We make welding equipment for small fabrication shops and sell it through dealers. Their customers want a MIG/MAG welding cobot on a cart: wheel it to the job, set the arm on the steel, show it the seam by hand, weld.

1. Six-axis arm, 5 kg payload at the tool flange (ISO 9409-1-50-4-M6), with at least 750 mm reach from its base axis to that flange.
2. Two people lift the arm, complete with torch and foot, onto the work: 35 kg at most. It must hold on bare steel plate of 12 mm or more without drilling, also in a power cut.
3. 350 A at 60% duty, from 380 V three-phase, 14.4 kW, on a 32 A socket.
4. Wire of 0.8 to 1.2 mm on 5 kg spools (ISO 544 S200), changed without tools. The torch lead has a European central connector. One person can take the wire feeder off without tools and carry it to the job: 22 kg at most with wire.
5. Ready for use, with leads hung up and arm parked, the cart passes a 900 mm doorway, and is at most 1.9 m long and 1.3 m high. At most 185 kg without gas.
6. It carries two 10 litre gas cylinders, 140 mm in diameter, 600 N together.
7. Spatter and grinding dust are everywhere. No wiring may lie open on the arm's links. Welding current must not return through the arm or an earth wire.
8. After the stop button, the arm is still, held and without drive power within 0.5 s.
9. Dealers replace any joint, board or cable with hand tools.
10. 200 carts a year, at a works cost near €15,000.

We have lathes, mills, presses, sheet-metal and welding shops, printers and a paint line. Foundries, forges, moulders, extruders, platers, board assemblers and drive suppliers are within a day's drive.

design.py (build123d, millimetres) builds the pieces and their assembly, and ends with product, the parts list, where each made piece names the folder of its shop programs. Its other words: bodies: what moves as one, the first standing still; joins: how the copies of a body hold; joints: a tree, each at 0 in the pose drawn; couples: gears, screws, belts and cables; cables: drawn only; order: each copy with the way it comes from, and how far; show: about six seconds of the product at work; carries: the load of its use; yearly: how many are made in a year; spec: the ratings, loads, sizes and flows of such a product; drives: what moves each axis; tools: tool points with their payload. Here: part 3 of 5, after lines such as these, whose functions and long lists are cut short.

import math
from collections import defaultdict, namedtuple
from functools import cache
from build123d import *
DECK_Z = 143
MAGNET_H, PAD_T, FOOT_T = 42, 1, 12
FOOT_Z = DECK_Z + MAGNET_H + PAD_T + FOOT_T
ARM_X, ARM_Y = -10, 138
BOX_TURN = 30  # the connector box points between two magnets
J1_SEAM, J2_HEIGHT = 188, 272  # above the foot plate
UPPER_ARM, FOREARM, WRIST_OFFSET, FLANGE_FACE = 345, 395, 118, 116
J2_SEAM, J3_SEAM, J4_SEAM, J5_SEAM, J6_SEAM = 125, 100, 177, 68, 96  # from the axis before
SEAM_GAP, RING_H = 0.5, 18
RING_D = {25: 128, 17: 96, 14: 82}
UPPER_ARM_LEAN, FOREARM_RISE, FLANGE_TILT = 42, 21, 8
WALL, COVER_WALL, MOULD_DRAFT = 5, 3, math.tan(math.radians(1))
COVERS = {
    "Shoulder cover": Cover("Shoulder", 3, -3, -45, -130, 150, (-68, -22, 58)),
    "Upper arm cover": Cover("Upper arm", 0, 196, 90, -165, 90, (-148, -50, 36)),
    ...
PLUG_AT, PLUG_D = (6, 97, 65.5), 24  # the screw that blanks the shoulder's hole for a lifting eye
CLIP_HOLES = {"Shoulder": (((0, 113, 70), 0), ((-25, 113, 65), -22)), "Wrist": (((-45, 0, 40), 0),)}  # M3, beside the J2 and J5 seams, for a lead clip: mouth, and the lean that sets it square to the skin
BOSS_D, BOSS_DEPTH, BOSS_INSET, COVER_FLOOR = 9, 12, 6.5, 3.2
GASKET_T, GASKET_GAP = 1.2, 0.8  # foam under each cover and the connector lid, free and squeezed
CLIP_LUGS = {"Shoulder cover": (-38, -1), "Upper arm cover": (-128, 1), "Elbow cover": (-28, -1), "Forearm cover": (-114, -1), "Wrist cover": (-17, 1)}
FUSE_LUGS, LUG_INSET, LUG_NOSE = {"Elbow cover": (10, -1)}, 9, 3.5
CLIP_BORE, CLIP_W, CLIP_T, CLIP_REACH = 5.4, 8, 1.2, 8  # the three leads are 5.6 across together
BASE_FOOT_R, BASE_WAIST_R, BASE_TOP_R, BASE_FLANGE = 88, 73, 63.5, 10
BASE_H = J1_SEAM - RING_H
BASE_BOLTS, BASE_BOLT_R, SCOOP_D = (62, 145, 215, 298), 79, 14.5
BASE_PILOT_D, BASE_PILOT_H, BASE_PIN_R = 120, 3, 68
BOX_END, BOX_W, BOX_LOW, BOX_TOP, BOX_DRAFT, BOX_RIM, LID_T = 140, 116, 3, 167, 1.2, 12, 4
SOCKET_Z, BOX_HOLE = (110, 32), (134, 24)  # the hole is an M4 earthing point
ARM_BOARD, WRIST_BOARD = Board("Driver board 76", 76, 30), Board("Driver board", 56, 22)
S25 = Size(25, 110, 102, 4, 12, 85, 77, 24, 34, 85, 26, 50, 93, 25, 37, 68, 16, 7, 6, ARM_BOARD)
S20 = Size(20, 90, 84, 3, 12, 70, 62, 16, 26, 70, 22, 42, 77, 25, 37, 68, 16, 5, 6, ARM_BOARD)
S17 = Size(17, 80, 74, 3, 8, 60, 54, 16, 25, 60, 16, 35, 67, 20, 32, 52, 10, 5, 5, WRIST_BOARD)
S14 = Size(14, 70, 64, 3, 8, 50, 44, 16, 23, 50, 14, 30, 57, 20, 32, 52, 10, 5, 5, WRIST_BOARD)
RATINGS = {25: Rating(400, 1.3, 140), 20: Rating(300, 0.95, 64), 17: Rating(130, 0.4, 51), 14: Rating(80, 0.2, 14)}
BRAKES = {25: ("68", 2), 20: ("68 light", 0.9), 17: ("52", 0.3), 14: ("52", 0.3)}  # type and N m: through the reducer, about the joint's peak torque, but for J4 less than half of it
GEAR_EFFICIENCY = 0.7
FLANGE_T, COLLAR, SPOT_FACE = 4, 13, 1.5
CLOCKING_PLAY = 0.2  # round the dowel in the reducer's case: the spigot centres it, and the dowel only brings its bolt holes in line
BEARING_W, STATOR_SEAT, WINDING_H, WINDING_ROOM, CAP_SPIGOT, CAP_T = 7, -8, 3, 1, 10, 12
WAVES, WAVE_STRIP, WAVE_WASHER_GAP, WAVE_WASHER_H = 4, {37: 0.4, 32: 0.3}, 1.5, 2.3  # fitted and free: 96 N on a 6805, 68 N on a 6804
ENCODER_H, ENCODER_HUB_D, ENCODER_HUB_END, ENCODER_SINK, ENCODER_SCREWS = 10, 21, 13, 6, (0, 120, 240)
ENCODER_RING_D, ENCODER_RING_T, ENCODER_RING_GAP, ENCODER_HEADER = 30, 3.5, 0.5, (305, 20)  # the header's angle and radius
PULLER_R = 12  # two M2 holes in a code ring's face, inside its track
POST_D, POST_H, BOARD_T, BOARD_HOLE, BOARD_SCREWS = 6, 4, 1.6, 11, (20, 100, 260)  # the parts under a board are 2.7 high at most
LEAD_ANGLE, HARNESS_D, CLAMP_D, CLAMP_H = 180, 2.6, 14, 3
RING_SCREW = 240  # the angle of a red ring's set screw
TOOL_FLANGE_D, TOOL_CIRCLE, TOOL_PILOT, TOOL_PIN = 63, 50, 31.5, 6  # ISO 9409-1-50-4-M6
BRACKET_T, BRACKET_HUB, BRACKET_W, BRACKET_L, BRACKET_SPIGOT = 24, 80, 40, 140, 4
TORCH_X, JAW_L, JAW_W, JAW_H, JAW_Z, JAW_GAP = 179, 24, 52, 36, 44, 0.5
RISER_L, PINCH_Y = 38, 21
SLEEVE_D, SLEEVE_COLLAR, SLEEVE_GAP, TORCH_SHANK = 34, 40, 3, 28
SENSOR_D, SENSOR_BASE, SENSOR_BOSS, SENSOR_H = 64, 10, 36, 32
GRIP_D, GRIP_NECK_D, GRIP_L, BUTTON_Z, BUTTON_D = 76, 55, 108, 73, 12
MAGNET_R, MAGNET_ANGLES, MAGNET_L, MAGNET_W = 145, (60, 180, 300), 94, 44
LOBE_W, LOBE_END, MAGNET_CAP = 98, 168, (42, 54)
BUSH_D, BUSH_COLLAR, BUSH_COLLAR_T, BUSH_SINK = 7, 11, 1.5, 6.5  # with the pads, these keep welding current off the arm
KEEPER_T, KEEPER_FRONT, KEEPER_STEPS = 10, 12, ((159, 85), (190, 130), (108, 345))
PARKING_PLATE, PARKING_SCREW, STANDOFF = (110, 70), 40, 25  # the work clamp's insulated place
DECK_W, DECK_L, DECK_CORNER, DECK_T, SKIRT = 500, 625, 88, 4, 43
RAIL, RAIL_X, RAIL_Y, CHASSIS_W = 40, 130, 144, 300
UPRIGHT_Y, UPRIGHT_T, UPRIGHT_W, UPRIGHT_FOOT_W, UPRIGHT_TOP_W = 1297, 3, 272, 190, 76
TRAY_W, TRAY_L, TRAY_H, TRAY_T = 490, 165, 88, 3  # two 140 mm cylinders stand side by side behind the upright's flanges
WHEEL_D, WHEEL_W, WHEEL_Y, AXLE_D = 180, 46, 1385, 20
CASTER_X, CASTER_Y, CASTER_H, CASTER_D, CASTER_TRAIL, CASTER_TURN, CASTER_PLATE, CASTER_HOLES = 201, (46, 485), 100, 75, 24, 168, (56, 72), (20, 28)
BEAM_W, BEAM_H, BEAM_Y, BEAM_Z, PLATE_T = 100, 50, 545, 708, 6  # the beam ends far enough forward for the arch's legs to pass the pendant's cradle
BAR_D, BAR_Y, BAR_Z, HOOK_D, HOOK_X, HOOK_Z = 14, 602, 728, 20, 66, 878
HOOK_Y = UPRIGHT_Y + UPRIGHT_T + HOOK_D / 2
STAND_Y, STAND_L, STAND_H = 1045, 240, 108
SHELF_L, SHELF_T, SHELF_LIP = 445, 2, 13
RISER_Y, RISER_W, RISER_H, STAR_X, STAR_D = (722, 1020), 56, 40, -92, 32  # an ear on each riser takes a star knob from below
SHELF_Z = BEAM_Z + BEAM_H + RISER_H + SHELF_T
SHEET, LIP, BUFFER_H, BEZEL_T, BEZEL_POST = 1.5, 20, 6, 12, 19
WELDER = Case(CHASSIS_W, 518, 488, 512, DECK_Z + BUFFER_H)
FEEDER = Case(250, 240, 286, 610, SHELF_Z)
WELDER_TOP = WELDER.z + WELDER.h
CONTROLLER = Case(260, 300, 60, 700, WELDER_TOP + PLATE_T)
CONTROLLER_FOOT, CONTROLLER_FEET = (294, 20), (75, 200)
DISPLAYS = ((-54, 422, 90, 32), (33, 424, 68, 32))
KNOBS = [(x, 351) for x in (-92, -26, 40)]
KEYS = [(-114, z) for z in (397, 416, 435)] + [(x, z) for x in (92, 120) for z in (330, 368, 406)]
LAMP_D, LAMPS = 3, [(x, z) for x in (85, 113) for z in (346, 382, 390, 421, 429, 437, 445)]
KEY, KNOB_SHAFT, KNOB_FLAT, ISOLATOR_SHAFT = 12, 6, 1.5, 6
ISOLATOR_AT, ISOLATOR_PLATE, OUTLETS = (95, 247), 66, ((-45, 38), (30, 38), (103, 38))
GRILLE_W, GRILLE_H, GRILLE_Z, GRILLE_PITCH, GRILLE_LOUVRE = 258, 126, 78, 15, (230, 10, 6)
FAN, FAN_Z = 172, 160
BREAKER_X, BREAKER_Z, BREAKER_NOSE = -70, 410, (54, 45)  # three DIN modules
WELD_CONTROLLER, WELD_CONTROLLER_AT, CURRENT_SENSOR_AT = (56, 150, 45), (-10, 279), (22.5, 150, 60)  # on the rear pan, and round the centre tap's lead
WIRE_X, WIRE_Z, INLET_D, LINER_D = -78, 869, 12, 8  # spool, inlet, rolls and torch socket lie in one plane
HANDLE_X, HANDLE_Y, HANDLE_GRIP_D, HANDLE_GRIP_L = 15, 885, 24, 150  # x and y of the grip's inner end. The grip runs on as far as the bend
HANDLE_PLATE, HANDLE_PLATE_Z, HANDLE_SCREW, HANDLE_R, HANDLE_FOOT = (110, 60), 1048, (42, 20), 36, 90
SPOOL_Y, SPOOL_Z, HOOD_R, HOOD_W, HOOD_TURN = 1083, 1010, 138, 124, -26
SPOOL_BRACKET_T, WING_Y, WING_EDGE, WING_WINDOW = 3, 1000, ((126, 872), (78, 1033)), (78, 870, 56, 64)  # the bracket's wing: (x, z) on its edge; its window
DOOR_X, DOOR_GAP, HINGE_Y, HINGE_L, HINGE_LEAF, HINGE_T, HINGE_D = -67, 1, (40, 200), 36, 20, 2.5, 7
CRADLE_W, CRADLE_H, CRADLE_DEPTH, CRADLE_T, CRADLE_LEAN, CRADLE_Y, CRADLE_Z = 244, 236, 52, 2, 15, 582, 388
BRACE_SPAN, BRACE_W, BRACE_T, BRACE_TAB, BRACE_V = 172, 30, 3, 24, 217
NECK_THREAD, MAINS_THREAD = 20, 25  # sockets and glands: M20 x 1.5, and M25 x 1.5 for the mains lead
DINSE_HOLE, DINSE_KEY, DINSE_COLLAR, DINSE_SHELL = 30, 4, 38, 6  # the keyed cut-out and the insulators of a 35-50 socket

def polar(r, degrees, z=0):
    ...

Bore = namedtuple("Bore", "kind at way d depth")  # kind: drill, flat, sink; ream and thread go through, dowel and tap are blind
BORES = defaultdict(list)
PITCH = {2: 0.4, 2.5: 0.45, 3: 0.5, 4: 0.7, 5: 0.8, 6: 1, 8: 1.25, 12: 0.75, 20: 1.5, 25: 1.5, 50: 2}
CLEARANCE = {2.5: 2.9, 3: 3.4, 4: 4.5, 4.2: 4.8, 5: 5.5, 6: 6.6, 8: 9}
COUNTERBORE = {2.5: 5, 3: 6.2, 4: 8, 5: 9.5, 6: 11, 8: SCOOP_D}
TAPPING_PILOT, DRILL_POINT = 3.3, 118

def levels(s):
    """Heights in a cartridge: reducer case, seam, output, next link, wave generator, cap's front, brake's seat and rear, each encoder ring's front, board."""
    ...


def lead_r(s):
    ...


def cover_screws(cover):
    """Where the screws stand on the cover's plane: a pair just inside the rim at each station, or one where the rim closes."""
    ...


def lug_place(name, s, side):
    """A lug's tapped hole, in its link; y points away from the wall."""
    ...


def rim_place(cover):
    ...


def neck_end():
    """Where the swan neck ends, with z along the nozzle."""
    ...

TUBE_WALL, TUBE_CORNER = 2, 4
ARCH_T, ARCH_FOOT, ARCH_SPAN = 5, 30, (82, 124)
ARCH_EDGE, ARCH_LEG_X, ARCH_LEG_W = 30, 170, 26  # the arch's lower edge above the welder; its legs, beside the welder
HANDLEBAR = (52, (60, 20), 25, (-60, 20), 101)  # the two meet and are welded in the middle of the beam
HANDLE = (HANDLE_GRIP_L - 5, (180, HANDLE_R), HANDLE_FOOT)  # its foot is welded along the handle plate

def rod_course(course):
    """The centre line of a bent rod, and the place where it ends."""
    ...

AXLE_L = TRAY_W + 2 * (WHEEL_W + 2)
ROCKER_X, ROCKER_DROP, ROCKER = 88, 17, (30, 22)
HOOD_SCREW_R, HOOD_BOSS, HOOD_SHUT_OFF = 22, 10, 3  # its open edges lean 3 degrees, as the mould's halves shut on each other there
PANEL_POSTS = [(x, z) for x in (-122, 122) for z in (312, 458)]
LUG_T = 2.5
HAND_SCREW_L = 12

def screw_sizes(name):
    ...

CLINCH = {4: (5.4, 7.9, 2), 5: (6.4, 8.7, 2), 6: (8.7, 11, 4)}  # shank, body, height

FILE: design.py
# ---- Layout: every copy with its place and body, the joins, the joints and the order of assembly
PLACES, PLACE_OF, BARRELS, BODIES = defaultdict(list), {}, {}, defaultdict(list, frame=[])
JOINS, HINGES, COUPLES, DRIVES, CABLES = [], [], [], [], []
UP, DOWN, LEFT, RIGHT, AHEAD, BACK = (Vector(v) for v in ((0, 0, 1), (0, 0, -1), (-1, 0, 0), (1, 0, 0), (0, -1, 0), (0, 1, 0)))
WORLD, FLIP = Location(), Rot(0, 180, 0)


def frame(origin, x, z):
    return Plane(origin, x_dir=x, z_dir=z).location


def point(place, *at):
    return (place * Pos(*at)).position


def direction(place, way):
    return point(place, Vector(way)) - place.position


def listed(vector):
    return [round(v, 4) for v in vector]


def fit(piece, place, body="frame"):
    PLACES[piece].append(place)
    name = f"{piece}-{len(PLACES[piece])}"
    PLACE_OF[name] = place
    BODIES[body].append(name)
    return name


def bore(copy, kind, place, at, way, d, depth):
    inward = PLACE_OF[copy].inverse() * place
    new = Bore(kind, Vector(listed(point(inward, Vector(at)))), Vector([round(v, 7) for v in direction(inward, way)]), d, round(depth, 2))
    known = BORES[copy.rpartition("-")[0]]
    if not any(old.kind == kind and (old.at - new.at).length < 0.01 for old in known):
        known.append(new)


def screw(name, place, at, way, through, into, sheet=0, sink=0, body="frame"):
    """A screw whose head bears at that point. through: (copy, thickness) of what it clamps; sheet: thickness of a piece that it goes right through; sink: depth of its counterbore."""
    standard, d, length = screw_sizes(name)
    at, way, grip = Vector(at), Vector(way), 0
    if sink:
        bore(through[0][0], "flat", place, at - way * sink, way, COUNTERBORE[d], sink)
    if standard == "ISO10642":
        bore(through[0][0], "sink", place, at, way, 2.24 * d, 0)
    for copy, thickness in through:
        if copy:
            bore(copy, "drill", place, at + way * grip, way, CLEARANCE[d], thickness)
        grip += thickness
    if into and standard == "TAPPING":
        bore(into, "drill" if sheet else "flat", place, at + way * grip, way, TAPPING_PILOT, sheet or length - grip + 1)
    elif into:
        bore(into, "thread" if sheet else "tap", place, at + way * grip, way, d, sheet or math.ceil(2 * (length - grip + 1.5 * PITCH[d])) / 2)
    return put(fit(name, place * Plane(at, z_dir=-way).location, body), direction(place, -way), length + 2)


def put(copies, way=None, travel=300):
    step = {"put": [copies] if isinstance(copies, str) else list(copies)}
    return step | {"from": listed(way), "travel": travel} if way is not None else step


def via(step, *moves):
    """The same step along several straight moves, from its place outward."""
    return {"put": step["put"], "path": [listed(move) for move in moves]}


def together(steps):
    """Screws that come the same way go in in one step."""
    return steps[0] | {"put": [step["put"][0] for step in steps]}


def group(name, steps, way, travel=300):
    return [{"group": name, "steps": steps}, put("@" + name, way, travel)]


def join(how, *pairs):
    JOINS.extend([a, b, how] for a, b in pairs)


def hinge(name, on, moves, place, **more):
    HINGES.append({"name": name, "type": "hinge", "on": on, "moves": moves, "at": listed(place.position), "axis": listed(direction(place, UP))} | more)


def cable(d, finish, *stations):
    """A station is (body, place, point) or (body, place, point, direction)."""
    CABLES.append({"d": d, "finish": finish, "through": [[body, listed(point(place, Vector(at))), *(listed(direction(place, Vector(w).normalized())) for w in way)] for body, place, at, *way in stations]})


def lead(d, finish, *stations, on=WORLD):
    """A cable on the cart: each station a point, or a point and a direction."""
    cable(d, finish, *[("frame", on, s[:3], *([s[3:]] if s[3:] else [])) for s in stations])


UPPER_WAY, FORE_WAY = UP.rotate(Axis.X, -UPPER_ARM_LEAN), AHEAD.rotate(Axis.X, -FOREARM_RISE)
TOOL_WAY, TORCH_WAY, BOX_WAY = DOWN.rotate(Axis.X, -FLANGE_TILT), AHEAD.rotate(Axis.X, -FLANGE_TILT), polar(1, BOX_TURN)
J1_AT = Vector(ARM_X, ARM_Y, FOOT_Z)
J2_AT = J1_AT + UP * J2_HEIGHT
J3_AT = J2_AT + UPPER_WAY * UPPER_ARM
J5_AT = J3_AT + FORE_WAY * FOREARM
J6_AT = J5_AT + LEFT * WRIST_OFFSET
BASE, TOOL = frame(J1_AT, BOX_WAY, UP), frame(J6_AT + TOOL_WAY * FLANGE_FACE, TORCH_WAY, TOOL_WAY)
LINK_PLACES = {"Base": BASE, "Shoulder": frame(J2_AT, UP, UP.cross(LEFT)), "Upper arm": frame(J2_AT, UPPER_WAY, UPPER_WAY.cross(LEFT)), "Elbow": frame(J3_AT, RIGHT, RIGHT.cross(FORE_WAY)),
               "Forearm": frame(J5_AT, FORE_WAY, FORE_WAY.cross(LEFT)), "Wrist": frame(J6_AT, LEFT, LEFT.cross(TOOL_WAY)), "Tool flange": TOOL}
LINKS = list(LINK_PLACES)
LINK_BODIES = ["frame", "shoulder", "upper arm", "elbow", "forearm", "wrist", "flange"]
Joint = namedtuple("Joint", "name size place output ringed ratio range rated peak speed")


def axis(name, size, seam, way, fixed_x, output_x, ringed, ratio, drawn, travel, peak, speed):
    """Its rated torque is what the motor gives through the reducer, or what the reducer bears if that is less."""
    seat, rating = seam - way * levels(size).seam, RATINGS[size.name]
    rated = min(round(rating.torque * ratio * GEAR_EFFICIENCY), rating.gear_limit)
    return Joint(name, size, frame(seat, fixed_x, way), frame(seat, output_x, way), ringed, ratio, [-travel - drawn, travel - drawn], rated, peak, speed)


ELBOW_BEND, WRIST_BEND = 90 + UPPER_ARM_LEAN - FOREARM_RISE, 90 + FOREARM_RISE - FLANGE_TILT
JOINTS = [axis("J1", S25, J1_AT + UP * J1_SEAM, UP, BOX_WAY, LEFT, True, 101, 0, 175, 204, 225),
          axis("J2", S25, J2_AT + LEFT * J2_SEAM, LEFT, UP, UPPER_WAY, False, 121, UPPER_ARM_LEAN, 135, 217, 225),
          axis("J3", S20, J3_AT + LEFT * J3_SEAM, RIGHT, UPPER_WAY, FORE_WAY, False, 101, ELBOW_BEND, 150, 107, 250),
          axis("J4", S17, J3_AT + FORE_WAY * J4_SEAM, FORE_WAY, RIGHT, LEFT, True, 101, 0, 175, 70, 250),
          axis("J5", S14, J5_AT + LEFT * J5_SEAM, LEFT, FORE_WAY, TOOL_WAY, False, 101, -WRIST_BEND, 175, 28, 250),
          axis("J6", S14, J6_AT + TOOL_WAY * J6_SEAM, TOOL_WAY, RIGHT, TORCH_WAY, True, 101, 0, 360, 28, 250)]


def bolt_circle(s, d, z):
    return [polar(d / 2, 360 * (k + 0.5) / s.count, z) for k in range(s.count)]

def lay_out_joint(k, link_before):
    """Builds the cartridge on the bench, bolts it into the link before it, and sets the next link on its output.
    On the bench it is run in, and its encoder is zeroed in a fixture on its two dowels; these carry that zero into the links.
    Encoder, brake and reducer come off again by their screws, the code rings with a puller. The reducer's two faces get flange sealant."""
    joint, fixed, moved = JOINTS[k], LINK_BODIES[k], LINK_BODIES[k + 1]
    s, z, place, output, spun = joint.size, levels(joint.size), joint.place, joint.output, f"{joint.name} rotor"
    front, rear, series = direction(place, UP), direction(place, DOWN), {20: 6804, 25: 6805}[s.shaft]
    at = lambda height: place * Pos(0, 0, height)
    housing, cap, stator = (fit(f"{piece} {s.name}", place, fixed) for piece in ("Motor housing", "Rear cap", "Stator"))
    shaft, magnets, wave = (fit(f"{piece} {s.name}", place, spun) for piece in ("Rotor shaft", "Magnet rotor", "Wave generator"))
    flexspline, lip = (fit(f"{piece} {s.name}", place, fixed) for piece in ("Flexspline", "Output seal"))
    spline, plate, tube = (fit(f"{piece} {s.name}", output, moved) for piece in ("Circular spline", "Output flange", "Cable tube"))
    bearings = [(fit(f"Inner ring {series}", at(h - BEARING_W), spun), fit(f"Outer ring {series}", at(h - BEARING_W), fixed)) for h in (0, z.cap)]
    seal, nose_seal, washer = fit(f"Shaft seal {s.shaft}", place, fixed), fit("Nose seal", at(z.out_face), moved), fit(f"Wave washer {series}", at(z.cap - BEARING_W + (WAVE_WASHER_H - WAVE_WASHER_GAP) / 2), fixed)
    brake, disc = fit(f"Brake {BRAKES[s.name][0]}", at(z.rear), fixed), fit(f"Brake disc {BRAKES[s.name][0]}", at(z.rear), spun)
    encoder, motor_ring, output_ring = fit(f"Encoder {s.brake}", at(z.brake), fixed), fit(f"Motor ring {s.brake}", at(z.motor_ring), spun), fit(f"Output ring {s.brake}", at(z.output_ring), moved)
    tube_bearing = [fit(piece, at(z.brake - ENCODER_HUB_END), body) for piece, body in (("Tube bearing", fixed), ("Tube bearing ring", moved))]
    board, clamp = fit(s.board.name, at(z.board) * Rot(180, 0, 0), fixed), fit("Cable clamp", at(z.board - BOARD_T), fixed)
    pads = [fit("Heat pad", at(z.board), fixed)] if s.board is ARM_BOARD else []
    link = fit(LINKS[k + 1], LINK_PLACES[LINKS[k + 1]], moved)
    dowel, case_dowel = fit("ISO2338 3x12", output * Pos(-s.out_circle / 2, 0, z.out_face - 4), moved), fit("ISO2338 3x12", place * Pos(-s.circle / 2, 0, -4), fixed)
    web = s.web if k < 5 else FLANGE_FACE - J6_SEAM + z.seam - z.link_face
    for copy, kind, height, way, depth in ((spline, "flat", z.out_face, DOWN, 4.5), (plate, "ream", z.out_face, UP, FLANGE_T), (link, "ream", z.link_face, UP, web)):
        bore(copy, kind, output, (-s.out_circle / 2, 0, height), way, 3, depth)
    for copy, kind, height, way, depth in ((flexspline, "flat", FLANGE_T, UP, 4.5), (housing, "ream", FLANGE_T, DOWN, FLANGE_T), (link_before, "dowel", 0, DOWN, 4.5)):
        bore(copy, kind, place, (-s.circle / 2, 0, height), way, 3 + CLOCKING_PLAY * (copy == flexspline), depth)
    bore(cap, "drill", place, polar(lead_r(s), LEAD_ANGLE, z.cap), DOWN, s.lead + 1, z.cap - z.rear)
    bush = fit("Lead grommet" + " 7" * (s.board is ARM_BOARD), place * Pos(polar(lead_r(s), LEAD_ANGLE, z.rear)), fixed)
    join("glue", (stator, housing), (magnets, shaft), (wave, shaft), (tube, plate), (bearings[0][1], housing), (bearings[1][1], cap), (tube_bearing[0], encoder), *[(pad, encoder) for pad in pads])
    join("press", (seal, housing), (nose_seal, plate), (bearings[0][0], shaft), (bearings[1][0], shaft), (dowel, plate), (case_dowel, housing), (bush, cap), (clamp, board))

    def set_ring(copy, seat):
        """A code ring goes against its shoulder with a retaining compound of the removable grade; a puller in its two holes takes it off again."""
        for y in (-PULLER_R, PULLER_R):
            bore(copy, "thread", PLACE_OF[copy], (0, y, -ENCODER_RING_T), UP, 2, ENCODER_RING_T)
        join("glue", (copy, seat))
        return put(copy, rear, 20)

    wall, case_grip = (s.housing - s.stator) / 2 - 0.2, 12.5
    # The shaft seal goes in after the rotor, over a fitting cone: until then its seat lets a sleeve back the front bearing's inner ring in the press.
    bench = [put(housing), put(bearings[0], rear, 70), put(stator, rear, 60),
             *group(spun, [put(shaft), put(magnets, rear, 70)], rear, 110), put(bearings[1], rear, 50), put(seal, front, 50), put(washer, rear, 50), put(cap, rear, 50), put(bush, rear, 20),
             *[screw("ISO10642 M3x8", place, polar(s.stator / 2 + wall, a, z.cap - CAP_SPIGOT / 2), polar(-1, a), [(housing, wall)], cap, body=fixed) for a in (30, 150, 270)],
             put([brake, disc], rear, 30), set_ring(motor_ring, shaft), put(case_dowel, front, 20), put([flexspline, spline, wave, lip], front, 50),
             together([screw("ISO4762 M2.5x16", place, polar(s.circle / 2, a, FLANGE_T + case_grip), DOWN, [(flexspline, case_grip)], housing, FLANGE_T, sink=s.case_h - case_grip, body=fixed) for a in (90, 270)]) | {"travel": 30},
             *group(f"{joint.name} output", [put(plate), put(nose_seal, rear, 20), put(tube, rear, 20)], front, 150), put(dowel, front, 20), set_ring(output_ring, tube),
             *group(f"{joint.name} encoder", [put(encoder), put(tube_bearing, rear, 20)], rear, 20),
             together([screw(f"ISO4762 M3x{20 if s.brake_h < 14 else 25}", place, polar(s.brake / 2 - 5, a, z.brake - ENCODER_H + ENCODER_SINK), UP, [(encoder, ENCODER_H - ENCODER_SINK), (brake, s.brake_h)], cap, sink=ENCODER_SINK, body=fixed)
                       for a in ENCODER_SCREWS]) | {"travel": 35},
             *[put(pad, rear, 20) for pad in pads], put(board, rear, 20), together([screw("ISO7045 M3x8", place, polar(s.board.screw_r, a, z.board - BOARD_T), UP, [(None, BOARD_T)], encoder, body=fixed) for a in BOARD_SCREWS]), put(clamp, rear, 20)]
    steps = group(f"{joint.name} cartridge", bench, front, 160)
    steps.append(together([screw("ISO4762 M4x35" if s.screw == 4 else "ISO4762 M3x25", place, spot, DOWN, [(flexspline, s.case_h), (housing, FLANGE_T)], link_before, body=fixed) for spot in bolt_circle(s, s.circle, z.case_top)]))
    if joint.ringed:
        red, inward = fit(f"Red ring {s.name}", place, fixed), polar(-1, RING_SCREW)
        bore(red, "thread", place, polar(RING_D[s.name] / 2, RING_SCREW, z.seam - RING_H / 2), inward, 4, (RING_D[s.name] - s.d) / 2)
        steps += [put(red, front, 50), screw("ISO4026 M4x5", place, polar(s.d / 2 + 5, RING_SCREW, z.seam - RING_H / 2), inward, [], None, body=fixed) | {"travel": 15}]
    steps += [put(link, front, 40)] if k < 5 else group("tool flange", [put(link), press_tool_pin(link)], front, 40)
    steps += [together([screw("ISO4762 M4x20" if s.screw == 4 else "ISO4762 M3x16", output, spot, DOWN, [(link, s.web), (plate, FLANGE_T)], spline, sink=web - s.web, body=moved)
                        for spot in bolt_circle(s, s.out_circle, z.link_face + s.web)])]
    hinge(joint.name, fixed, moved, at(z.seam), range=joint.range)
    hinge(spun, fixed, spun, place)
    COUPLES.append({"follows": spun, "drive": joint.name, "ratio": joint.ratio, "between": [wave, spline], "unit": True})
    DRIVES.append({"joint": joint.name, "by": [stator, magnets], "rated": joint.rated, "peak": joint.peak, "speed": joint.speed, "brake": True})
    return link, steps


def lay_out_covers():
    shoulder = LINK_PLACES["Shoulder"]
    steps = [screw("ISO7380 M8x10", shoulder, PLUG_AT, DOWN, [], "Shoulder-1", 14.5, body="shoulder")]
    for link, spots in CLIP_HOLES.items():
        for spot, lean in spots:
            bore(f"{link}-1", "tap", LINK_PLACES[link], spot, DOWN.rotate(Axis.Y, lean), 3, 7)
    for name, cover in COVERS.items():
        body, place = LINK_BODIES[LINKS.index(cover.link)], LINK_PLACES[cover.link]
        plane = place * rim_place(cover)
        for piece, spots in (("Harness clip", CLIP_LUGS), ("Wrist fuse", FUSE_LUGS)):
            if name in spots:
                lug = place * lug_place(name, *spots[name])
                held = fit(piece, lug, body)
                steps += [put(held, direction(lug, UP), 60), screw("ISO7045 M3x8", lug, (0, 0, 2 * CLIP_T), DOWN, [(held, 2 * CLIP_T)], f"{cover.link}-1", body=body)]
        lid, gasket = fit(name, plane, body), fit(f"{name} gasket", plane, body)
        steps += [put(gasket) | {"in_place": "poured"}, put(lid, direction(plane, UP), 70),
                  together([screw("ISO4762 M3x10", plane, (s, z, COVER_FLOOR), DOWN, [(lid, COVER_FLOOR), (gasket, GASKET_GAP)], f"{cover.link}-1", sink=60, body=body) for s, z in cover_screws(cover)]) | {"travel": 50}]
    return steps


def lay_out_magnetic_base(deck):
    foot, base = fit("Foot plate", BASE), fit("Base", BASE)
    steps = [put(foot)]
    for k, angle in enumerate(MAGNET_ANGLES):
        place, body = BASE * Rot(0, 0, angle) * Pos(MAGNET_R, 0, DECK_Z - FOOT_Z), f"magnet switch {k + 1}"
        unit = [fit("Magnet", place), fit("Magnet cap", place), fit("Magnet handle", place, body)]
        rows = [side * (MAGNET_L + MAGNET_CAP[1] + 2) / 4 for side in (-1, 1)]
        pads = [fit("Insulating pad", place * Pos(0, y, MAGNET_H)) for y in rows]
        seats = [(place * Pos(x, y, MAGNET_H + PAD_T + FOOT_T - BUSH_SINK), pad) for y, pad in zip(rows, pads) for x in (-12, 12)]
        for seat, _ in seats:
            bore(foot, "flat", seat, (0, 0, BUSH_SINK), DOWN, BUSH_COLLAR, BUSH_SINK)
            bore(foot, "drill", seat, (0, 0, 0), DOWN, BUSH_D, FOOT_T - BUSH_SINK)
        steps += [put(pads, DOWN, 20), put(unit, DOWN, 100), put([fit("Insulating bush", seat) for seat, _ in seats], UP, 20),
                  together([screw("ISO4762 M5x16", seat, (0, 0, BUSH_COLLAR_T), DOWN, [(None, BUSH_COLLAR_T + FOOT_T - BUSH_SINK), (pad, PAD_T)], unit[0]) for seat, pad in seats]) | {"travel": 25}]
        join("magnet", (unit[0], deck))
        hinge(body, "frame", body, place, range=[0, 180], holds_by=[unit[0], unit[2]])  # on as drawn, off after half a turn
    pin = fit("ISO2338 6x12", BASE * Pos(0, -BASE_PIN_R, -6))  # the pilot centres the base, and one dowel clocks it
    bore(foot, "dowel", BASE, (0, -BASE_PIN_R, 0), DOWN, 6, 6.5)
    bore(base, "ream", BASE, (0, -BASE_PIN_R, 0), UP, 6, BASE_FLANGE)
    bore(base, "tap", BASE, (BOX_HOLE[0], -BOX_W / 2, BOX_HOLE[1]), BACK, 4, 6)
    join("press", (pin, foot))
    steps += [put(pin, UP, 20), put(base, UP, 60), together([screw("ISO4762 M8x20", BASE, polar(BASE_BOLT_R, a, BASE_FLANGE), DOWN, [(base, BASE_FLANGE)], foot, FOOT_T, sink=BASE_H - BASE_FLANGE) for a in BASE_BOLTS]) | {"travel": 180}]
    return base, steps


LID = BASE * frame((BOX_END + GASKET_GAP, 0, (BOX_LOW + BOX_TOP) / 2), BACK, RIGHT)


def lay_out_connector_lid(base):
    lid, gasket, middle = fit("Connector lid", LID), fit("Lid gasket", LID), (BOX_LOW + BOX_TOP) / 2
    bench = [put(lid)]
    for piece, z in zip(("Power connector", "Bus connector"), SOCKET_Z):
        bench += socket(piece, lid, LID * Pos(0, z - middle, LID_T), LID_T)
    return [put(gasket) | {"in_place": "poured"}, *group("connector lid", bench, BOX_WAY, 30),
            together([screw("ISO7380 M4x10", LID, (i * (BOX_W - BOX_RIM) / 2, j * (middle - 16), LID_T), DOWN, [(lid, LID_T), (gasket, GASKET_GAP)], base) for i in (-1, 1) for j in (-1, 0, 1)])]


TORCH = TOOL * Pos(TORCH_X, 0, JAW_Z)


def press_tool_pin(tool_flange):
    """On the bench, so that no press force goes through J6's bearing."""
    pin = fit("ISO2338 6x12", TOOL * Pos(TOOL_CIRCLE / 2, 0, -6), "flange")
    bore(tool_flange, "dowel", TOOL, (TOOL_CIRCLE / 2, 0, 0), DOWN, TOOL_PIN, 6.5)
    join("press", (pin, tool_flange))
    return put(pin, TOOL_WAY, 20)


def lay_out_tool(tool_flange):
    under, riser_x = TOOL * Pos(0, 0, BRACKET_T), TORCH_X - JAW_L - RISER_L / 2
    bracket, riser = fit("Torch bracket", TOOL, "flange"), fit("Clamp body", TORCH, "flange")
    sensor, grip = fit("Force sensor", under, "flange"), fit("Drag grip", under, "flange")
    button = fit("Enable button", under * frame((GRIP_NECK_D / 2 - 0.5, 0, BUTTON_Z), UP, RIGHT), "flange")
    nut = fit("Button nut", PLACE_OF[button] * Pos(0, 0, -14.5), "flange")
    jaw, (front_shell, rear_shell) = fit("Clamp cap", TORCH, "flange"), (fit("Insulating sleeve", TORCH * Rot(0, 0, a), "flange") for a in (0, 180))
    torch = [fit(piece, TORCH, "flange") for piece in ("Torch body", "Torch nut", "Torch neck")] + [fit(piece, TORCH * neck_end(), "flange") for piece in ("Gas diffuser", "Contact tip", "Nozzle")]
    bore(bracket, "ream", TOOL, (TOOL_CIRCLE / 2, 0, 0), UP, TOOL_PIN, BRACKET_T)
    bore(bracket, "drill", TOOL, (0, 0, -BRACKET_SPIGOT), UP, 12, BRACKET_T + BRACKET_SPIGOT)
    bore(sensor, "drill", under, (0, 0, 0), UP, 12, SENSOR_H)
    bore(grip, "flat", PLACE_OF[button], (0, 0, 4), DOWN, BUTTON_D + 4, 4)
    bore(grip, "drill", PLACE_OF[button], (0, 0, 0), DOWN, BUTTON_D + 0.4, 12)
    bore(jaw, "thread", TORCH, (7, -JAW_W / 2, JAW_H / 2), BACK, 6, 13)
    join("clamp", (front_shell, jaw), (rear_shell, riser), (torch[0], front_shell), (torch[0], rear_shell))
    tip = math.sqrt((SLEEVE_D / 2) ** 2 - 4.6 ** 2)
    holder = [put(bracket), put(riser, TOOL_WAY, 30),
              together([screw("ISO4762 M6x30", TOOL, (riser_x - 6, y, 6.5), UP, [(bracket, BRACKET_T - 6.5)], riser, sink=6.5, body="flange") for y in (-11, 11)]) | {"travel": 40}]
    return [*group("torch holder", holder, TOOL_WAY, 30), put(sensor, TOOL_WAY, 40),
            together([screw("ISO4762 M6x40", under, polar(TOOL_CIRCLE / 2, a, SENSOR_BASE), DOWN, [(sensor, SENSOR_BASE), (bracket, BRACKET_T)], tool_flange, body="flange") for a in (45, 135, 225, 315)]),
            *group("grip", [put(grip), put(button, TORCH_WAY, 30), via(put(nut), TORCH_WAY * -12, TOOL_WAY * -90)], TOOL_WAY, 50),
            *[screw("ISO4762 M3x12", under, polar(SENSOR_BOSS / 2 + 6, a, 25), polar(-1, a), [(grip, 6)], sensor, sink=16, body="flange") | {"travel": 30} for a in (60, 180, 300)],
            put(rear_shell, TORCH_WAY, 40), put(torch, TORCH_WAY, 60), put(front_shell, TORCH_WAY, 40), put(jaw, TORCH_WAY, 40),
            together([screw("ISO4762 M4x25", TORCH, (JAW_L - 7, y, z), LEFT, [(jaw, JAW_L - 7 - JAW_GAP), (None, 2 * JAW_GAP)], riser, sink=7, body="flange") for y in (-PINCH_Y, PINCH_Y) for z in (8, JAW_H - 8)]) | {"travel": 40},
            screw("ISO4026 M6x8", TORCH, (7, -tip - 8, JAW_H / 2), BACK, [], None, body="flange") | {"travel": 20}]


def lay_out_arm(deck):
    base, steps = lay_out_magnetic_base(deck)
    link = base
    for k in range(len(JOINTS)):
        link, more = lay_out_joint(k, link)
        steps += more
    return group("arm", steps + lay_out_connector_lid(base) + lay_out_covers() + lay_out_tool(link), UP, 1000)


def along_y(x, y, z):
    return Pos(x, y, z) * Rot(-90, 0, 0)


STAND_TOP, TRANSFORMER_FEET = Pos(18, STAND_Y + 160, DECK_Z + STAND_H), [(x, y) for x in (-130, 95) for y in (-66, 66)]
BOND_X = -120  # the earth wire from the welder to the cart


def lay_out_frame():
    """The cart's weldment: MAG fillet welds, then powder coat."""
    deck, floor = fit("Deck", Pos(0, 0, DECK_Z) * FLIP), fit("Floor plate", Pos(0, DECK_L, DECK_Z - DECK_T))
    keeper = fit("Keeper plate", Pos(0, 0, DECK_Z - DECK_T - KEEPER_T))
    rails = [fit("Rail", along_y(x, RAIL_Y, DECK_Z - DECK_T - RAIL / 2)) for x in (-RAIL_X, RAIL_X)]
    seats = [fit("Caster seat", Pos(x, y, CASTER_H)) for y in CASTER_Y for x in (-CASTER_X, CASTER_X)]
    tray_z = (WHEEL_D + AXLE_D) / 2
    tray, axle = fit("Rear tray", Pos(0, UPRIGHT_Y + UPRIGHT_T + TRAY_L / 2, tray_z)), fit("Axle", frame((0, WHEEL_Y, WHEEL_D / 2), BACK, RIGHT))
    upright, stand = fit("Upright", frame((0, UPRIGHT_Y, DECK_Z), LEFT, BACK)), fit("Stand", Pos(0, STAND_Y + STAND_L / 2, DECK_Z + STAND_H) * FLIP)
    head = fit("Upright head", PLACE_OF[upright] * Pos(0, 0, -UPRIGHT_T))
    beam, cap = fit("Beam", along_y(0, BEAM_Y, BEAM_Z + BEAM_H / 2)), fit("Beam cap", frame((0, BEAM_Y, BEAM_Z + BEAM_H / 2), RIGHT, AHEAD))
    bars = [fit("Handlebar", Rot(0, 0, a) * Pos(0, side * BAR_Y, BAR_Z)) for a, side in ((0, 1), (180, -1))]
    hook = fit("Cable hook", Pos(HOOK_X, HOOK_Y, HOOK_Z))
    risers = [fit("Shelf riser", Pos(0, y, SHELF_Z - SHELF_T) * FLIP) for y in RISER_Y]
    for side in (LEFT, RIGHT):
        bore(beam, "drill", WORLD, Vector(0, BAR_Y, BAR_Z) + side * (BEAM_W / 2), -side, BAR_D + 0.2, TUBE_WALL)
    join("weld", *[(rail, other) for rail in rails for other in (deck, floor, tray)], *[(seat, deck) for seat in seats], (axle, tray), (upright, floor), (upright, tray), (stand, floor),
         (beam, upright), (cap, beam), *[(bar, beam) for bar in bars], bars, (hook, upright), (head, upright), (keeper, deck), *[(riser, beam) for riser in risers])
    earth_nut, *earthing = earth_stud("frame", stand, Pos(BOND_X, STAND_Y + 60, DECK_Z + STAND_H) * Rot(0, 0, -90), t=TRAY_T)
    stand_steps = group("stand", [put(stand), earth_nut, together([clinch(6, stand, STAND_TOP * Pos(x, y, -TRAY_T) * FLIP, TRAY_T) for x, y in TRANSFORMER_FEET])], UP, 50)
    seats_for_rest = [Pos(x, BEAM_Y + 11, BEAM_Z + BEAM_H) for x in (-35, 35)]  # two screws blank the nuts for a torch rest
    nuts = via(together([clinch(5, beam, seat * Pos(0, 0, -TUBE_WALL) * FLIP, TUBE_WALL) for seat in seats_for_rest]), DOWN * 5, AHEAD * 30)
    blanks = together([screw("ISO7380 M5x8", seat, (0, 0, 0), DOWN, [], None) for seat in seats_for_rest])
    return [put(deck), put(seats, DOWN, 60), put(keeper, DOWN, 60), put(rails, DOWN, 60), put(floor, UP, 30), put(tray, BACK, 50), put(axle, DOWN, 30), *stand_steps, put(upright, UP, 100), put(head, AHEAD, 30),
            *group("beam", [put(beam), nuts, put(bars[0], RIGHT, 70), put(bars[1], LEFT, 70), put(cap, AHEAD, 20), put(risers, UP, 30)], AHEAD, 50), put(hook, BACK, 40), blanks, *earthing]


def lay_out_wheels():
    steps = []
    for k, seat in enumerate(PLACES["Caster seat"]):
        swivel, turns, rolls = seat * Rot(0, 0, CASTER_TURN), f"caster {k + 1}", f"caster wheel {k + 1}"
        hub = swivel * along_y(CASTER_TRAIL, 0, CASTER_D / 2 - CASTER_H)
        plate = fit("Caster plate", seat)
        unit = [plate, fit("Caster fork", swivel, turns), fit("Caster hub", hub, rolls), fit("Caster tyre", hub, rolls)]
        spots = [(i * CASTER_HOLES[0], j * CASTER_HOLES[1]) for i in (-1, 1) for j in (-1, 1)]
        steps += [put(unit, DOWN, 60), together([screw("ISO4762 M6x16", seat, (x, y, -2.5), UP, [(plate, 2.5), (f"Caster seat-{k + 1}", DECK_T)], None) for x, y in spots]),
                  via(put([fit("ISO7040 M6", seat * Pos(x, y, DECK_T)) for x, y in spots]), UP * 12, (BACK if k < 2 else AHEAD) * 120, DOWN * 100)]
        hinge(turns, "frame", turns, swivel)
        hinge(rolls, turns, rolls, hub)
    for k, side in enumerate((RIGHT, LEFT)):
        end, body = frame(Vector(0, WHEEL_Y, WHEEL_D / 2) + side * (AXLE_L / 2), UP, side), f"rear wheel {k + 1}"
        wheel = [fit(piece, end * Pos(0, 0, -1 - WHEEL_W / 2), body) for piece in ("Wheel rim", "Wheel tyre")]
        washer, grip = fit("Axle washer", end), fit("Hand grip", PLACES["Handlebar"][k] * rod_course(HANDLEBAR)[1] * frame((-100, 0, 0), UP, RIGHT))
        steps += [put(wheel, side, 60), put(washer, side, 20), screw("ISO4762 M8x20", end, (0, 0, 2), DOWN, [(None, 2)], "Axle-1")]
        steps.append(put(grip, side, 120))
        join("press", (grip, f"Handlebar-{k + 1}"))
        hinge(body, "frame", body, end)
    plugs = [fit("Tube plug", rail * FLIP) for rail in PLACES["Rail"]]
    join("press", *zip(plugs, ("Rail-1", "Rail-2")))
    return steps + [via(put(plugs), AHEAD * 11, DOWN * 60)]


SHEET_SCREW = "TAPPING 4.2x9.5"


def front_of(case):
    return frame((0, case.y, case.z), RIGHT, AHEAD)


def rear_of(case):
    return frame((0, case.y + case.l, case.z), LEFT, BACK)


def left_of(case):
    return frame((SHEET - case.w / 2, case.y, case.z), AHEAD, LEFT)


def lay_out_case(name, case):
    """Floor and end pans, spot-welded."""
    floor = fit(f"{name} floor", Pos(0, case.y + case.l / 2, case.z))
    ends = [fit(f"{name} {end}", face(case) * Pos(0, case.h / 2, 0) * FLIP) for end, face in (("front", front_of), ("rear", rear_of))]
    join("weld", *[(end, floor) for end in ends])
    return floor, *ends, [put(floor), put(ends, UP, 30)]


def close_case(name, case, heights, on_cover, on_panel=None):
    """The cover and, on the welder, the left panel; on_cover and on_panel give the steps for what is fixed to them first."""
    cover = fit(f"{name} cover", frame((case.w / 2 - SHEET, case.y, case.z), BACK, RIGHT))
    ends = ((case.y + 12, f"{name} front-1"), (case.y + case.l - 12, f"{name} rear-1"))
    spots = [(y, z, end) for y, end in ends for z in heights] + [(case.y + case.l / 2, 12, f"{name} floor-1")] * (case is WELDER)
    steps, sheets = group(f"{name} lid", [put(cover), *on_cover(cover)], UP, 300), [(cover, RIGHT)]
    if on_panel:
        panel = fit(f"{name} panel", left_of(case))
        steps += group(f"{name} side", [put(panel), *on_panel(panel)], LEFT, 30)
        sheets.append((panel, LEFT))
    for sheet, side in sheets:
        steps.append(together([screw(SHEET_SCREW, WORLD, Vector(0, y, case.z + z) + side * (case.w / 2), -side, [(sheet, SHEET)], end, SHEET) for y, z, end in spots]))
    top_x = 22 - case.w / 2 if on_panel else DOOR_X + 14
    return steps + [together([screw(SHEET_SCREW, WORLD, (top_x, y, case.z + case.h), DOWN, [(cover, SHEET)], end, SHEET) for y, end in ends])]


def socket(piece, wall, place, t=SHEET):
    """A socket or gland on the outer face of a sheet, with its nut behind. A welding socket clamps the sheet between two insulating shells."""
    front, shell = [fit(piece, place)], []
    nut, thread = ("Mains gland nut", MAINS_THREAD) if piece == "Mains gland" else ("Panel nut", NECK_THREAD)
    inward = lambda copy: via(put(copy), direction(place, DOWN) * 80, UP * 500)
    if piece == "Welding socket":
        bore(wall, "drill", place, (0, 0, 0), DOWN, DINSE_HOLE, t)
        bore(wall, "drill", place, (0, DINSE_HOLE / 2, 0), DOWN, DINSE_KEY, t)
        front.append(fit("Socket insulator", place))
        shell = [inward(fit("Socket shell", place * Pos(0, 0, -t) * FLIP))]
    else:
        bore(wall, "drill", place, (0, 0, 0), DOWN, thread + 0.5, t)
    return [put(front, direction(place, UP), 20), *shell, inward(fit(nut, place * Pos(0, 0, -t - DINSE_SHELL * len(shell)) * FLIP))]


def clinch(d, sheet, place, t=SHEET, body="frame"):
    nut = fit(f"CLINCH M{d}", place, body)
    bore(sheet, "drill", place, (0, 0, 0), DOWN, CLINCH[d][0], t)
    join("press", (nut, sheet))
    return put(nut, direction(place, UP), 10)


def earth_stud(name, sheet, place, d=4, t=SHEET):
    """A clinch nut, masked from the coat, and on it one earth wire's lug under a screw of its own."""
    nut, lug = clinch(d, sheet, place, t), fit("Earth lug" if d == 4 else "Mains earth lug", place * Pos(0, 0, CLINCH[d][2]))
    BARRELS[name] = PLACE_OF[lug] * Pos(4 * d, 0, LUG_T)
    return [nut, put(lug, direction(place, UP), 10), screw(f"ISO4762 M{d}x{2 * d - 2}", place, (0, 0, CLINCH[d][2] + LUG_T), DOWN, [], None)]


def unit_on(piece, place, spots, through, into, sheet=SHEET):
    """A bought unit, screwed down by its foot."""
    unit = fit(piece, place)
    return [put(unit, UP, 500), together([screw(SHEET_SCREW, place, (x, y, 3), DOWN, [(unit, 3), *through], into, sheet) for x, y in spots])]


def heavy_unit_on(piece, place, spots, sheets):
    """A heavy unit on M5 screws, through the sheets (copy, thickness) into clinch nuts under the last: the step for the nuts, then the steps for the unit."""
    unit, grip = fit(piece, place), sum(t for _, t in sheets)
    nuts = together([clinch(5, sheets[-1][0], place * Pos(x, y, -grip) * FLIP, sheets[-1][1]) for x, y in spots])
    return nuts, [put(unit, UP, 500), together([screw(f"ISO4762 M5x{8 if grip < 3 else 10}", place, (x, y, 3), DOWN, [(unit, 3), *sheets[:-1]], None) for x, y in spots])]


WELDER_FEET = [(x, WELDER.y + y) for y in (58, 216, WELDER.l - 30) for x in (-80, 80)] + [(0, WELDER.y + 338)]
CONTROLLER_SOCKETS = [(piece, frame(Vector(0, CONTROLLER.y + y, CONTROLLER.z + CONTROLLER.h / 2) + side * (CONTROLLER.w / 2), BACK, side))
                      for piece, side, y in (("Pendant connector", RIGHT, 36), ("Cable gland", RIGHT, 225), ("Cable gland", RIGHT, 270), ("Power connector", LEFT, 276), ("Bus connector", LEFT, 24))]
# Size, place on the tray's floor, and turn.
CONTROLLER_UNITS = {"Servo supply": ((105, 216, 44), -64, 0, 0), "Motion computer": ((90, 110, 36), 42, -55, 0), "Safety relay": ((70, 90, 48), 32, 80, 0),
                    "Fuse block": ((22, 50, 40), 84, 95, 0), "Brake chopper": ((20, 60, 45), -58, 133, 90), "Braking resistor": ((20, 110, 40), 113, -29, 0)}


def foot_screws(size):
    return [(0, side * (size[1] / 2 + 6)) for side in (-1, 1)]


def lay_out_controller(lid):
    """A closed box on two feet: with their four screws out, it slides off the welder to the side."""
    c, floor = CONTROLLER, Pos(0, CONTROLLER.y + CONTROLLER.l / 2, CONTROLLER.z + SHEET)
    tray, cover = fit("Controller tray", floor * Pos(0, 0, -SHEET)), fit("Controller cover", Pos(0, c.y + c.l / 2, c.z + c.h) * FLIP)
    rocker = fit("Rocker switch", front_of(c) * Pos(ROCKER_X, c.h - ROCKER_DROP - ROCKER[1] / 2, 0))
    feet = [fit("Controller foot", Pos(0, c.y + y, WELDER_TOP)) for y in CONTROLLER_FEET]
    join("snap", (rocker, cover))
    join("weld", *[(foot, tray) for foot in feet])
    bench = [put(tray), put(feet, DOWN, 20)]
    for piece, place in CONTROLLER_SOCKETS:
        bench += socket(piece, tray, place)
    steps = bench + earth_stud("controller", tray, floor * Pos(108, 72, 0) * Rot(0, 0, 90)) + earth_stud("to lid", tray, floor * Pos(104, 136, 0) * Rot(0, 0, 180))
    for piece, (size, x, y, turn) in CONTROLLER_UNITS.items():
        steps += unit_on(piece, floor * Pos(x, y, 0) * Rot(0, 0, turn), foot_screws(size), [], tray)
    steps += group("controller lid", [put(cover), *earth_stud("lid", cover, floor * Pos(-104, 136, c.h - 2 * SHEET) * Rot(180, 0, 0))], UP, 80)
    for face in (front_of(c), rear_of(c)):
        steps.append(together([screw(SHEET_SCREW, face, (x, 11, 0), DOWN, [(cover, SHEET)], tray, SHEET) for x in (-112, 112)]))
    return group("controller", steps + [put(rocker, AHEAD, 30)], RIGHT, 350) + [
        together([screw("TAPPING 4.2x13", PLACE_OF[foot], (side * (CONTROLLER_FOOT[0] / 2 - 8), 0, PLATE_T), DOWN, [(foot, PLATE_T)], lid, SHEET) for foot in feet for side in (-1, 1)])]


CRADLE = frame((WELDER.w / 2 + CRADLE_W / 2, CRADLE_Y, CRADLE_Z), RIGHT, AHEAD.rotate(Axis.X, -CRADLE_LEAN))


def on_welder_cover(cover):
    cradle, wall = fit("Pendant cradle", CRADLE), -CRADLE_W / 2
    brace = fit("Cradle brace", CRADLE * frame((wall + BRACE_SPAN / 2, BRACE_V, -BRACE_SPAN / 2), (1, 0, 1), (1, 0, -1)))
    join("weld", (brace, cradle))
    nuts = [clinch(4, cradle, CRADLE * frame((wall + CRADLE_T, v, 26), UP, RIGHT), CRADLE_T) for v in (58, 218)]
    return [*earth_stud("cover", cover, Pos(-60, WELDER.y + 148, WELDER_TOP - SHEET) * Rot(0, 0, -90) * FLIP), *group("cradle", [put(cradle), via(together(nuts), RIGHT * 40, direction(CRADLE, UP) * 80), put(brace, direction(CRADLE, DOWN), 30)], RIGHT, 30),
            together([screw("ISO4762 M4x6", CRADLE, (wall - SHEET, v, 26), RIGHT, [(cover, SHEET)], None) for v in (58, 218)]),
            screw(SHEET_SCREW, CRADLE, (wall + BRACE_T, BRACE_V, -BRACE_SPAN - BRACE_TAB / 2 - 4), LEFT, [(brace, BRACE_T)], cover, SHEET)]


PARKING = frame((-WELDER.w / 2, WELDER.y + 330, WELDER.z + 290), BACK, LEFT)


def on_welder_panel(panel):
    """The work clamp parks on a steel plate that stands on two insulators. Its screws lie flush and reach nothing earthed, so no welding current finds the earth wire."""
    plate, seats = fit("Parking plate", PARKING * Pos(0, 0, STANDOFF)), [PARKING * Pos(side * PARKING_SCREW, 0, 0) for side in (-1, 1)]
    posts = [fit("Standoff insulator", seat) for seat in seats]
    return [*earth_stud("panel", panel, frame((SHEET - WELDER.w / 2, WELDER.y + 470, WELDER.z + 130), DOWN, RIGHT)),
            put(posts, LEFT, 20), together([screw("ISO4762 M5x8", seat, (0, 0, -SHEET), UP, [(panel, SHEET)], post) for seat, post in zip(seats, posts)]),
            put(plate, LEFT, 20), together([screw("ISO10642 M5x12", seat, (0, 0, STANDOFF + PLATE_T), DOWN, [(plate, PLATE_T)], post) for seat, post in zip(seats, posts)])]


# The feeder's current, the control transformer, the mains, the feeder's controls and the robot's commands
WELDER_REAR = (("Welding socket", 90, 330), ("Cable gland", 0, 330), ("Mains gland", -90, 330), ("Control connector", 90, 400), ("Control connector", 30, 400))

def lay_out_welder():
    floor, front, rear, steps = lay_out_case("Welder", WELDER)
    face, back, inside = front_of(WELDER), rear_of(WELDER), Pos(0, WELDER.y, WELDER.z + SHEET)
    steps += [clinch(6, floor, Pos(x, y, WELDER.z + SHEET)) for x, y in WELDER_FEET]
    for name, y in (("to cover", 340), ("to controller", 390), ("to panel", 440)):
        steps += earth_stud(name, floor, inside * Pos(-128, y, 0) * Rot(0, 0, 90))
    mains_earth = earth_stud("mains", rear, back * frame((-BOND_X, 262, -SHEET), BACK, DOWN), 6)
    steps += [via(step, AHEAD * 50, RIGHT * 30, UP * 300) for step in mains_earth] + earth_stud("to frame", rear, back * Pos(-BOND_X, 190, 0) * Rot(0, 0, -90))
    bezel, grille = fit("Welder bezel", face), fit("Welder grille", face * Pos(0, GRILLE_Z + GRILLE_H / 2, 0))
    steps += [put(bezel, AHEAD, 30), via(together([screw(SHEET_SCREW, face, (x, z, -SHEET), UP, [(front, SHEET)], bezel) for x in (-138, 138) for z in (40, 294, 450)]), BACK * 50, UP * 500),
              put(grille, AHEAD, 30), together([screw(SHEET_SCREW, PLACE_OF[grille], (x, z, SHEET), DOWN, [(grille, SHEET)], front, SHEET) for x in (-122, 122) for z in (-55, 55)])]
    panel = [fit("Panel board", face)] + [fit(f"Display {w}", face * Pos(x, z, 0)) for x, z, w, _ in DISPLAYS] + [fit("Panel key", face * Pos(x, z, 0)) for x, z in KEYS]
    for x, z in LAMPS:
        bore(front, "drill", face, (x, z, 0), DOWN, LAMP_D + 0.5, SHEET)
        panel.append(fit("Panel lamp", face * Pos(x, z, -12)))
    steps += [put(panel, BACK, 40), together([screw("ISO7045 M3x8", face, (x, z, 0), DOWN, [(front, SHEET)], panel[0]) for x, z in PANEL_POSTS])]
    join("solder", *[(part, panel[0]) for part in panel[1:]])
    for x, z in KNOBS:
        bore(front, "drill", face, (x, z, 0), DOWN, KNOB_SHAFT + 1, SHEET)
        knob = [fit(piece, face * Pos(x, z, 0)) for piece in ("Knob", "Knob cap")]
        join("press", (knob[0], panel[0]))
        steps.append(put(knob, AHEAD, 30))
    switch = face * Pos(*ISOLATOR_AT, 0)
    isolator, plate, handle = (fit(piece, switch) for piece in ("Isolator", "Isolator plate", "Isolator handle"))
    bore(front, "drill", switch, (0, 0, 0), DOWN, 10, SHEET)
    join("press", (handle, isolator))
    steps += [via(put(isolator), BACK * 50, UP * 300), put(plate, AHEAD, 30), together([screw("ISO7380 M4x12", switch, (x, x, 5), DOWN, [(plate, 5), (front, SHEET)], isolator) for x in (-26, 26)]), put(handle, AHEAD, 30)]
    for x, z in OUTLETS:
        steps += socket("Welding socket", front, face * Pos(x, z, 0))
    for piece, x, z in WELDER_REAR:
        steps += socket(piece, rear, back * Pos(-x, z, 0))
    breaker = fit("Circuit breaker", back * Pos(-BREAKER_X, BREAKER_Z, 0))
    steps += [put(breaker, AHEAD, 80), together([screw(SHEET_SCREW, PLACE_OF[breaker], (x, 0, 0), DOWN, [(rear, SHEET)], breaker) for x in (-34, 34)])]
    fan_place = back * Pos(0, FAN_Z, -SHEET) * FLIP
    fan = fit("Fan", fan_place)
    steps += [put(fan, AHEAD, 60), together([screw(SHEET_SCREW, fan_place, (x, z, -SHEET), UP, [(rear, SHEET)], fan) for x in (-76, 76) for z in (-76, 76)])]
    control = unit_on("Weld controller", back * frame((-WELD_CONTROLLER_AT[0], WELD_CONTROLLER_AT[1], -SHEET), BACK, DOWN), foot_screws(WELD_CONTROLLER), [], rear)
    steps += [via(step, AHEAD * 80, UP * 300) for step in control]
    for piece, place, (x, y) in (("Inverter", Pos(-62, 338, 0), (49, 90)), ("Output rectifier", Pos(62, 338, 0) * Rot(0, 0, 180), (49, 90)), ("Main transformer", Pos(-55, 150, 0), (63, 40)), ("Output choke", Pos(80, 150, 0), (43, 36))):
        nuts, fitting = heavy_unit_on(piece, inside * place, [(i * x, j * y) for i in (-1, 1) for j in (-1, 1)], [(floor, SHEET)])
        steps = [steps[0], nuts, *steps[1:], *fitting]
    steps += unit_on("Current sensor", inside * Pos(*CURRENT_SENSOR_AT[:2]), ((0, -36), (0, 36)), [], floor)
    steps += close_case("Welder", WELDER, (24, 154, 450), on_welder_cover, on_welder_panel) + lay_out_controller("Welder cover-1")
    buffers = [fit("Welder buffer", Pos(x, y, DECK_Z)) for x, y in WELDER_FEET]
    arch = fit("Arch", frame((0, BEAM_Y - PLATE_T, WELDER_TOP), RIGHT, AHEAD))
    legs = [fit("Arch leg", frame((x, BEAM_Y - PLATE_T - ARCH_T, DECK_Z), RIGHT, AHEAD)) for x in (-ARCH_LEG_X, ARCH_LEG_X)]
    join("weld", *[(leg, arch) for leg in legs])
    return [put(buffers, UP, 20), *group("welder", steps, RIGHT, 500),
            together([screw("ISO4762 M6x16", WORLD, (x, y, DECK_Z - DECK_T), UP, [("Deck-1" if y < DECK_L else "Floor plate-1", DECK_T)], None) for x, y in WELDER_FEET]),
            *group("arch", [put(arch), put(legs, AHEAD, 30)], AHEAD, 100), together([screw("ISO7380 M6x12", PLACE_OF[arch], (x, BEAM_Z + 30 - WELDER_TOP, ARCH_T), DOWN, [(arch, ARCH_T)], "Beam cap-1", PLATE_T) for x in (-30, 30)]),
            together([screw("TAPPING 4.2x13", PLACE_OF[arch], (side * x, ARCH_T, ARCH_T - ARCH_FOOT + 8), AHEAD, [(arch, ARCH_T)], "Welder cover-1", SHEET) for side in (-1, 1) for x in (ARCH_SPAN[0] + 10, ARCH_SPAN[1] - 10)]),
            *[via(screw("ISO7380 M6x12", PLACE_OF[leg], (0, PLATE_T, PLATE_T - ARCH_FOOT + 8), AHEAD, [(leg, PLATE_T)], "Deck-1", DECK_T), UP * 14, side * 300) for leg, side in zip(legs, (LEFT, RIGHT))]]


THUMB_SCREWS = [Vector(FEEDER.w / 2, FEEDER.y + 79, z) for z in (1043, 922)]
BUNDLE_X, BUNDLE_Z = 92, 872
FEEDER_REAR = (("Welding socket", BUNDLE_X, BUNDLE_Z), ("Control connector", BUNDLE_X - 37, BUNDLE_Z), ("Gas inlet", 97, 1047))


HINGE_PLACES = [Pos(DOOR_X, FEEDER.y + y, FEEDER.z + FEEDER.h) for y in HINGE_Y]


def hinge_spots(place, side):
    return [place * Pos(side * (HINGE_LEAF - 7), y, 0) for y in (-10, 10)]


def hinge_nuts(sheet, side, body):
    return together([clinch(4, sheet, spot * Pos(0, 0, -SHEET) * FLIP, body=body) for place in HINGE_PLACES for spot in hinge_spots(place, side)])


def on_feeder_cover(cover):
    return [*(clinch(4, cover, frame(at + LEFT * SHEET, UP, LEFT)) for at in THUMB_SCREWS), hinge_nuts(cover, 1, "frame")]


def lay_out_handle(rear):
    """A hairpin of rod, welded along a plate that is screwed to the rear pan."""
    foot_y, bend_x = FEEDER.y + FEEDER.l + PLATE_T + BAR_D / 2, HANDLE_X + 5
    lean = DOWN.rotate(Axis.X, -math.degrees(math.asin((HANDLE_Y - foot_y) / (2 * HANDLE_R))))
    bend, seat = Vector(bend_x, foot_y, HANDLE_PLATE_Z) - lean * (2 * HANDLE_R), frame((bend_x - HANDLE_FOOT / 2, FEEDER.y + FEEDER.l, HANDLE_PLATE_Z), LEFT, BACK)
    plate, handle, grip = fit("Handle plate", seat), fit("Carrying handle", frame(bend + LEFT * HANDLE[0], RIGHT, lean)), fit("Handle grip", frame((HANDLE_X, HANDLE_Y, bend.Z), UP, LEFT))
    spots = [seat * Pos(i * HANDLE_SCREW[0], j * HANDLE_SCREW[1], 0) for i in (-1, 1) for j in (-1, 1)]
    join("weld", (handle, plate))
    join("press", (grip, handle))
    return [via(together([clinch(5, rear, spot * Pos(0, 0, -SHEET) * FLIP) for spot in spots]), AHEAD * 40, UP * 300),
            *group("handle", [put(plate), put(handle, BACK, 20), put(grip, LEFT, HANDLE_GRIP_L)], BACK, 30),
            together([screw("ISO4762 M5x10", spot, (0, 0, PLATE_T), DOWN, [(plate, PLATE_T)], None) for spot in spots])]


def lay_out_door():
    """The door to the rolls swings up on two torque hinges, which hold it at any height; a magnet keeps it shut."""
    door, seat = fit("Feeder panel", left_of(FEEDER), "door"), left_of(FEEDER) * Pos(-FEEDER.l / 2, 40, SHEET)
    knob, leaves = fit("Door knob", seat, "door"), [(fit("Hinge leaf", place), fit("Hinge wing", place, "door")) for place in HINGE_PLACES]
    bench = [put(door), hinge_nuts(door, -1, "door"), put(knob, LEFT, 20), screw("ISO7380 M4x8", seat, (0, 0, -SHEET), UP, [(door, SHEET)], knob, body="door")]
    screws = [screw("ISO7380 M4x8", spot, (0, 0, HINGE_T), DOWN, [(leaf, HINGE_T)], None, body=body)
              for place, pair in zip(HINGE_PLACES, leaves) for leaf, side, body in zip(pair, (1, -1), ("frame", "door")) for spot in hinge_spots(place, side)]
    hinge("door", "frame", "door", HINGE_PLACES[0] * along_y(0, 0, HINGE_D / 2 + 0.2), range=[0, 120], holds_by=list(leaves[0]))
    return [*group("door", bench, LEFT, 100), *[put(pair, UP, 30) for pair in leaves], together(screws)]


def lay_out_spool(bracket):
    """The hub is overhung. To change the spool, a wing screw frees the hood's left half, and the spool's nut comes off by hand."""
    centre, t = frame((WIRE_X, SPOOL_Y, SPOOL_Z), BACK, RIGHT), SPOOL_BRACKET_T
    spindle, (hub, spool, nut) = fit("Spool spindle", centre), (fit(piece, centre, "spool") for piece in ("Spool hub", "Wire spool", "Spool nut"))
    right, left = (fit("Spool hood", centre * Rot(0, 0, HOOD_TURN) * turn) for turn in (WORLD, FLIP))
    hinge("spool", "frame", "spool", centre, holds_by=[spindle, hub])
    return [put(right, LEFT, 80), screw("TAPPING 4.2x13", PLACE_OF[right], (0, HOOD_SCREW_R, HOOD_W / 2 + t), DOWN, [(bracket, t)], right, HOOD_BOSS), put([spindle, hub], LEFT, 130),
            screw("ISO4762 M6x20", centre, (0, 0, HOOD_W / 2 + t), DOWN, [(bracket, t), (right, COVER_WALL)], spindle), put(spool, LEFT, 130), put(nut, LEFT, 60), put(left, LEFT, 80),
            hand_screw("Wing screw", PLACE_OF[left] * Pos(0, 0, HOOD_W / 2), [], spindle, COVER_WALL)]


def hand_screw(piece, place, through, into=None, grip=0):
    for copy, thickness in through:
        bore(copy, "drill", place, (0, 0, -grip), DOWN, CLEARANCE[6], thickness)
        grip += thickness
    if into:
        bore(into, "tap", place, (0, 0, -grip), DOWN, 6, HAND_SCREW_L - grip + 2)
    return put(fit(piece, place), direction(place, UP), HAND_SCREW_L + 2)
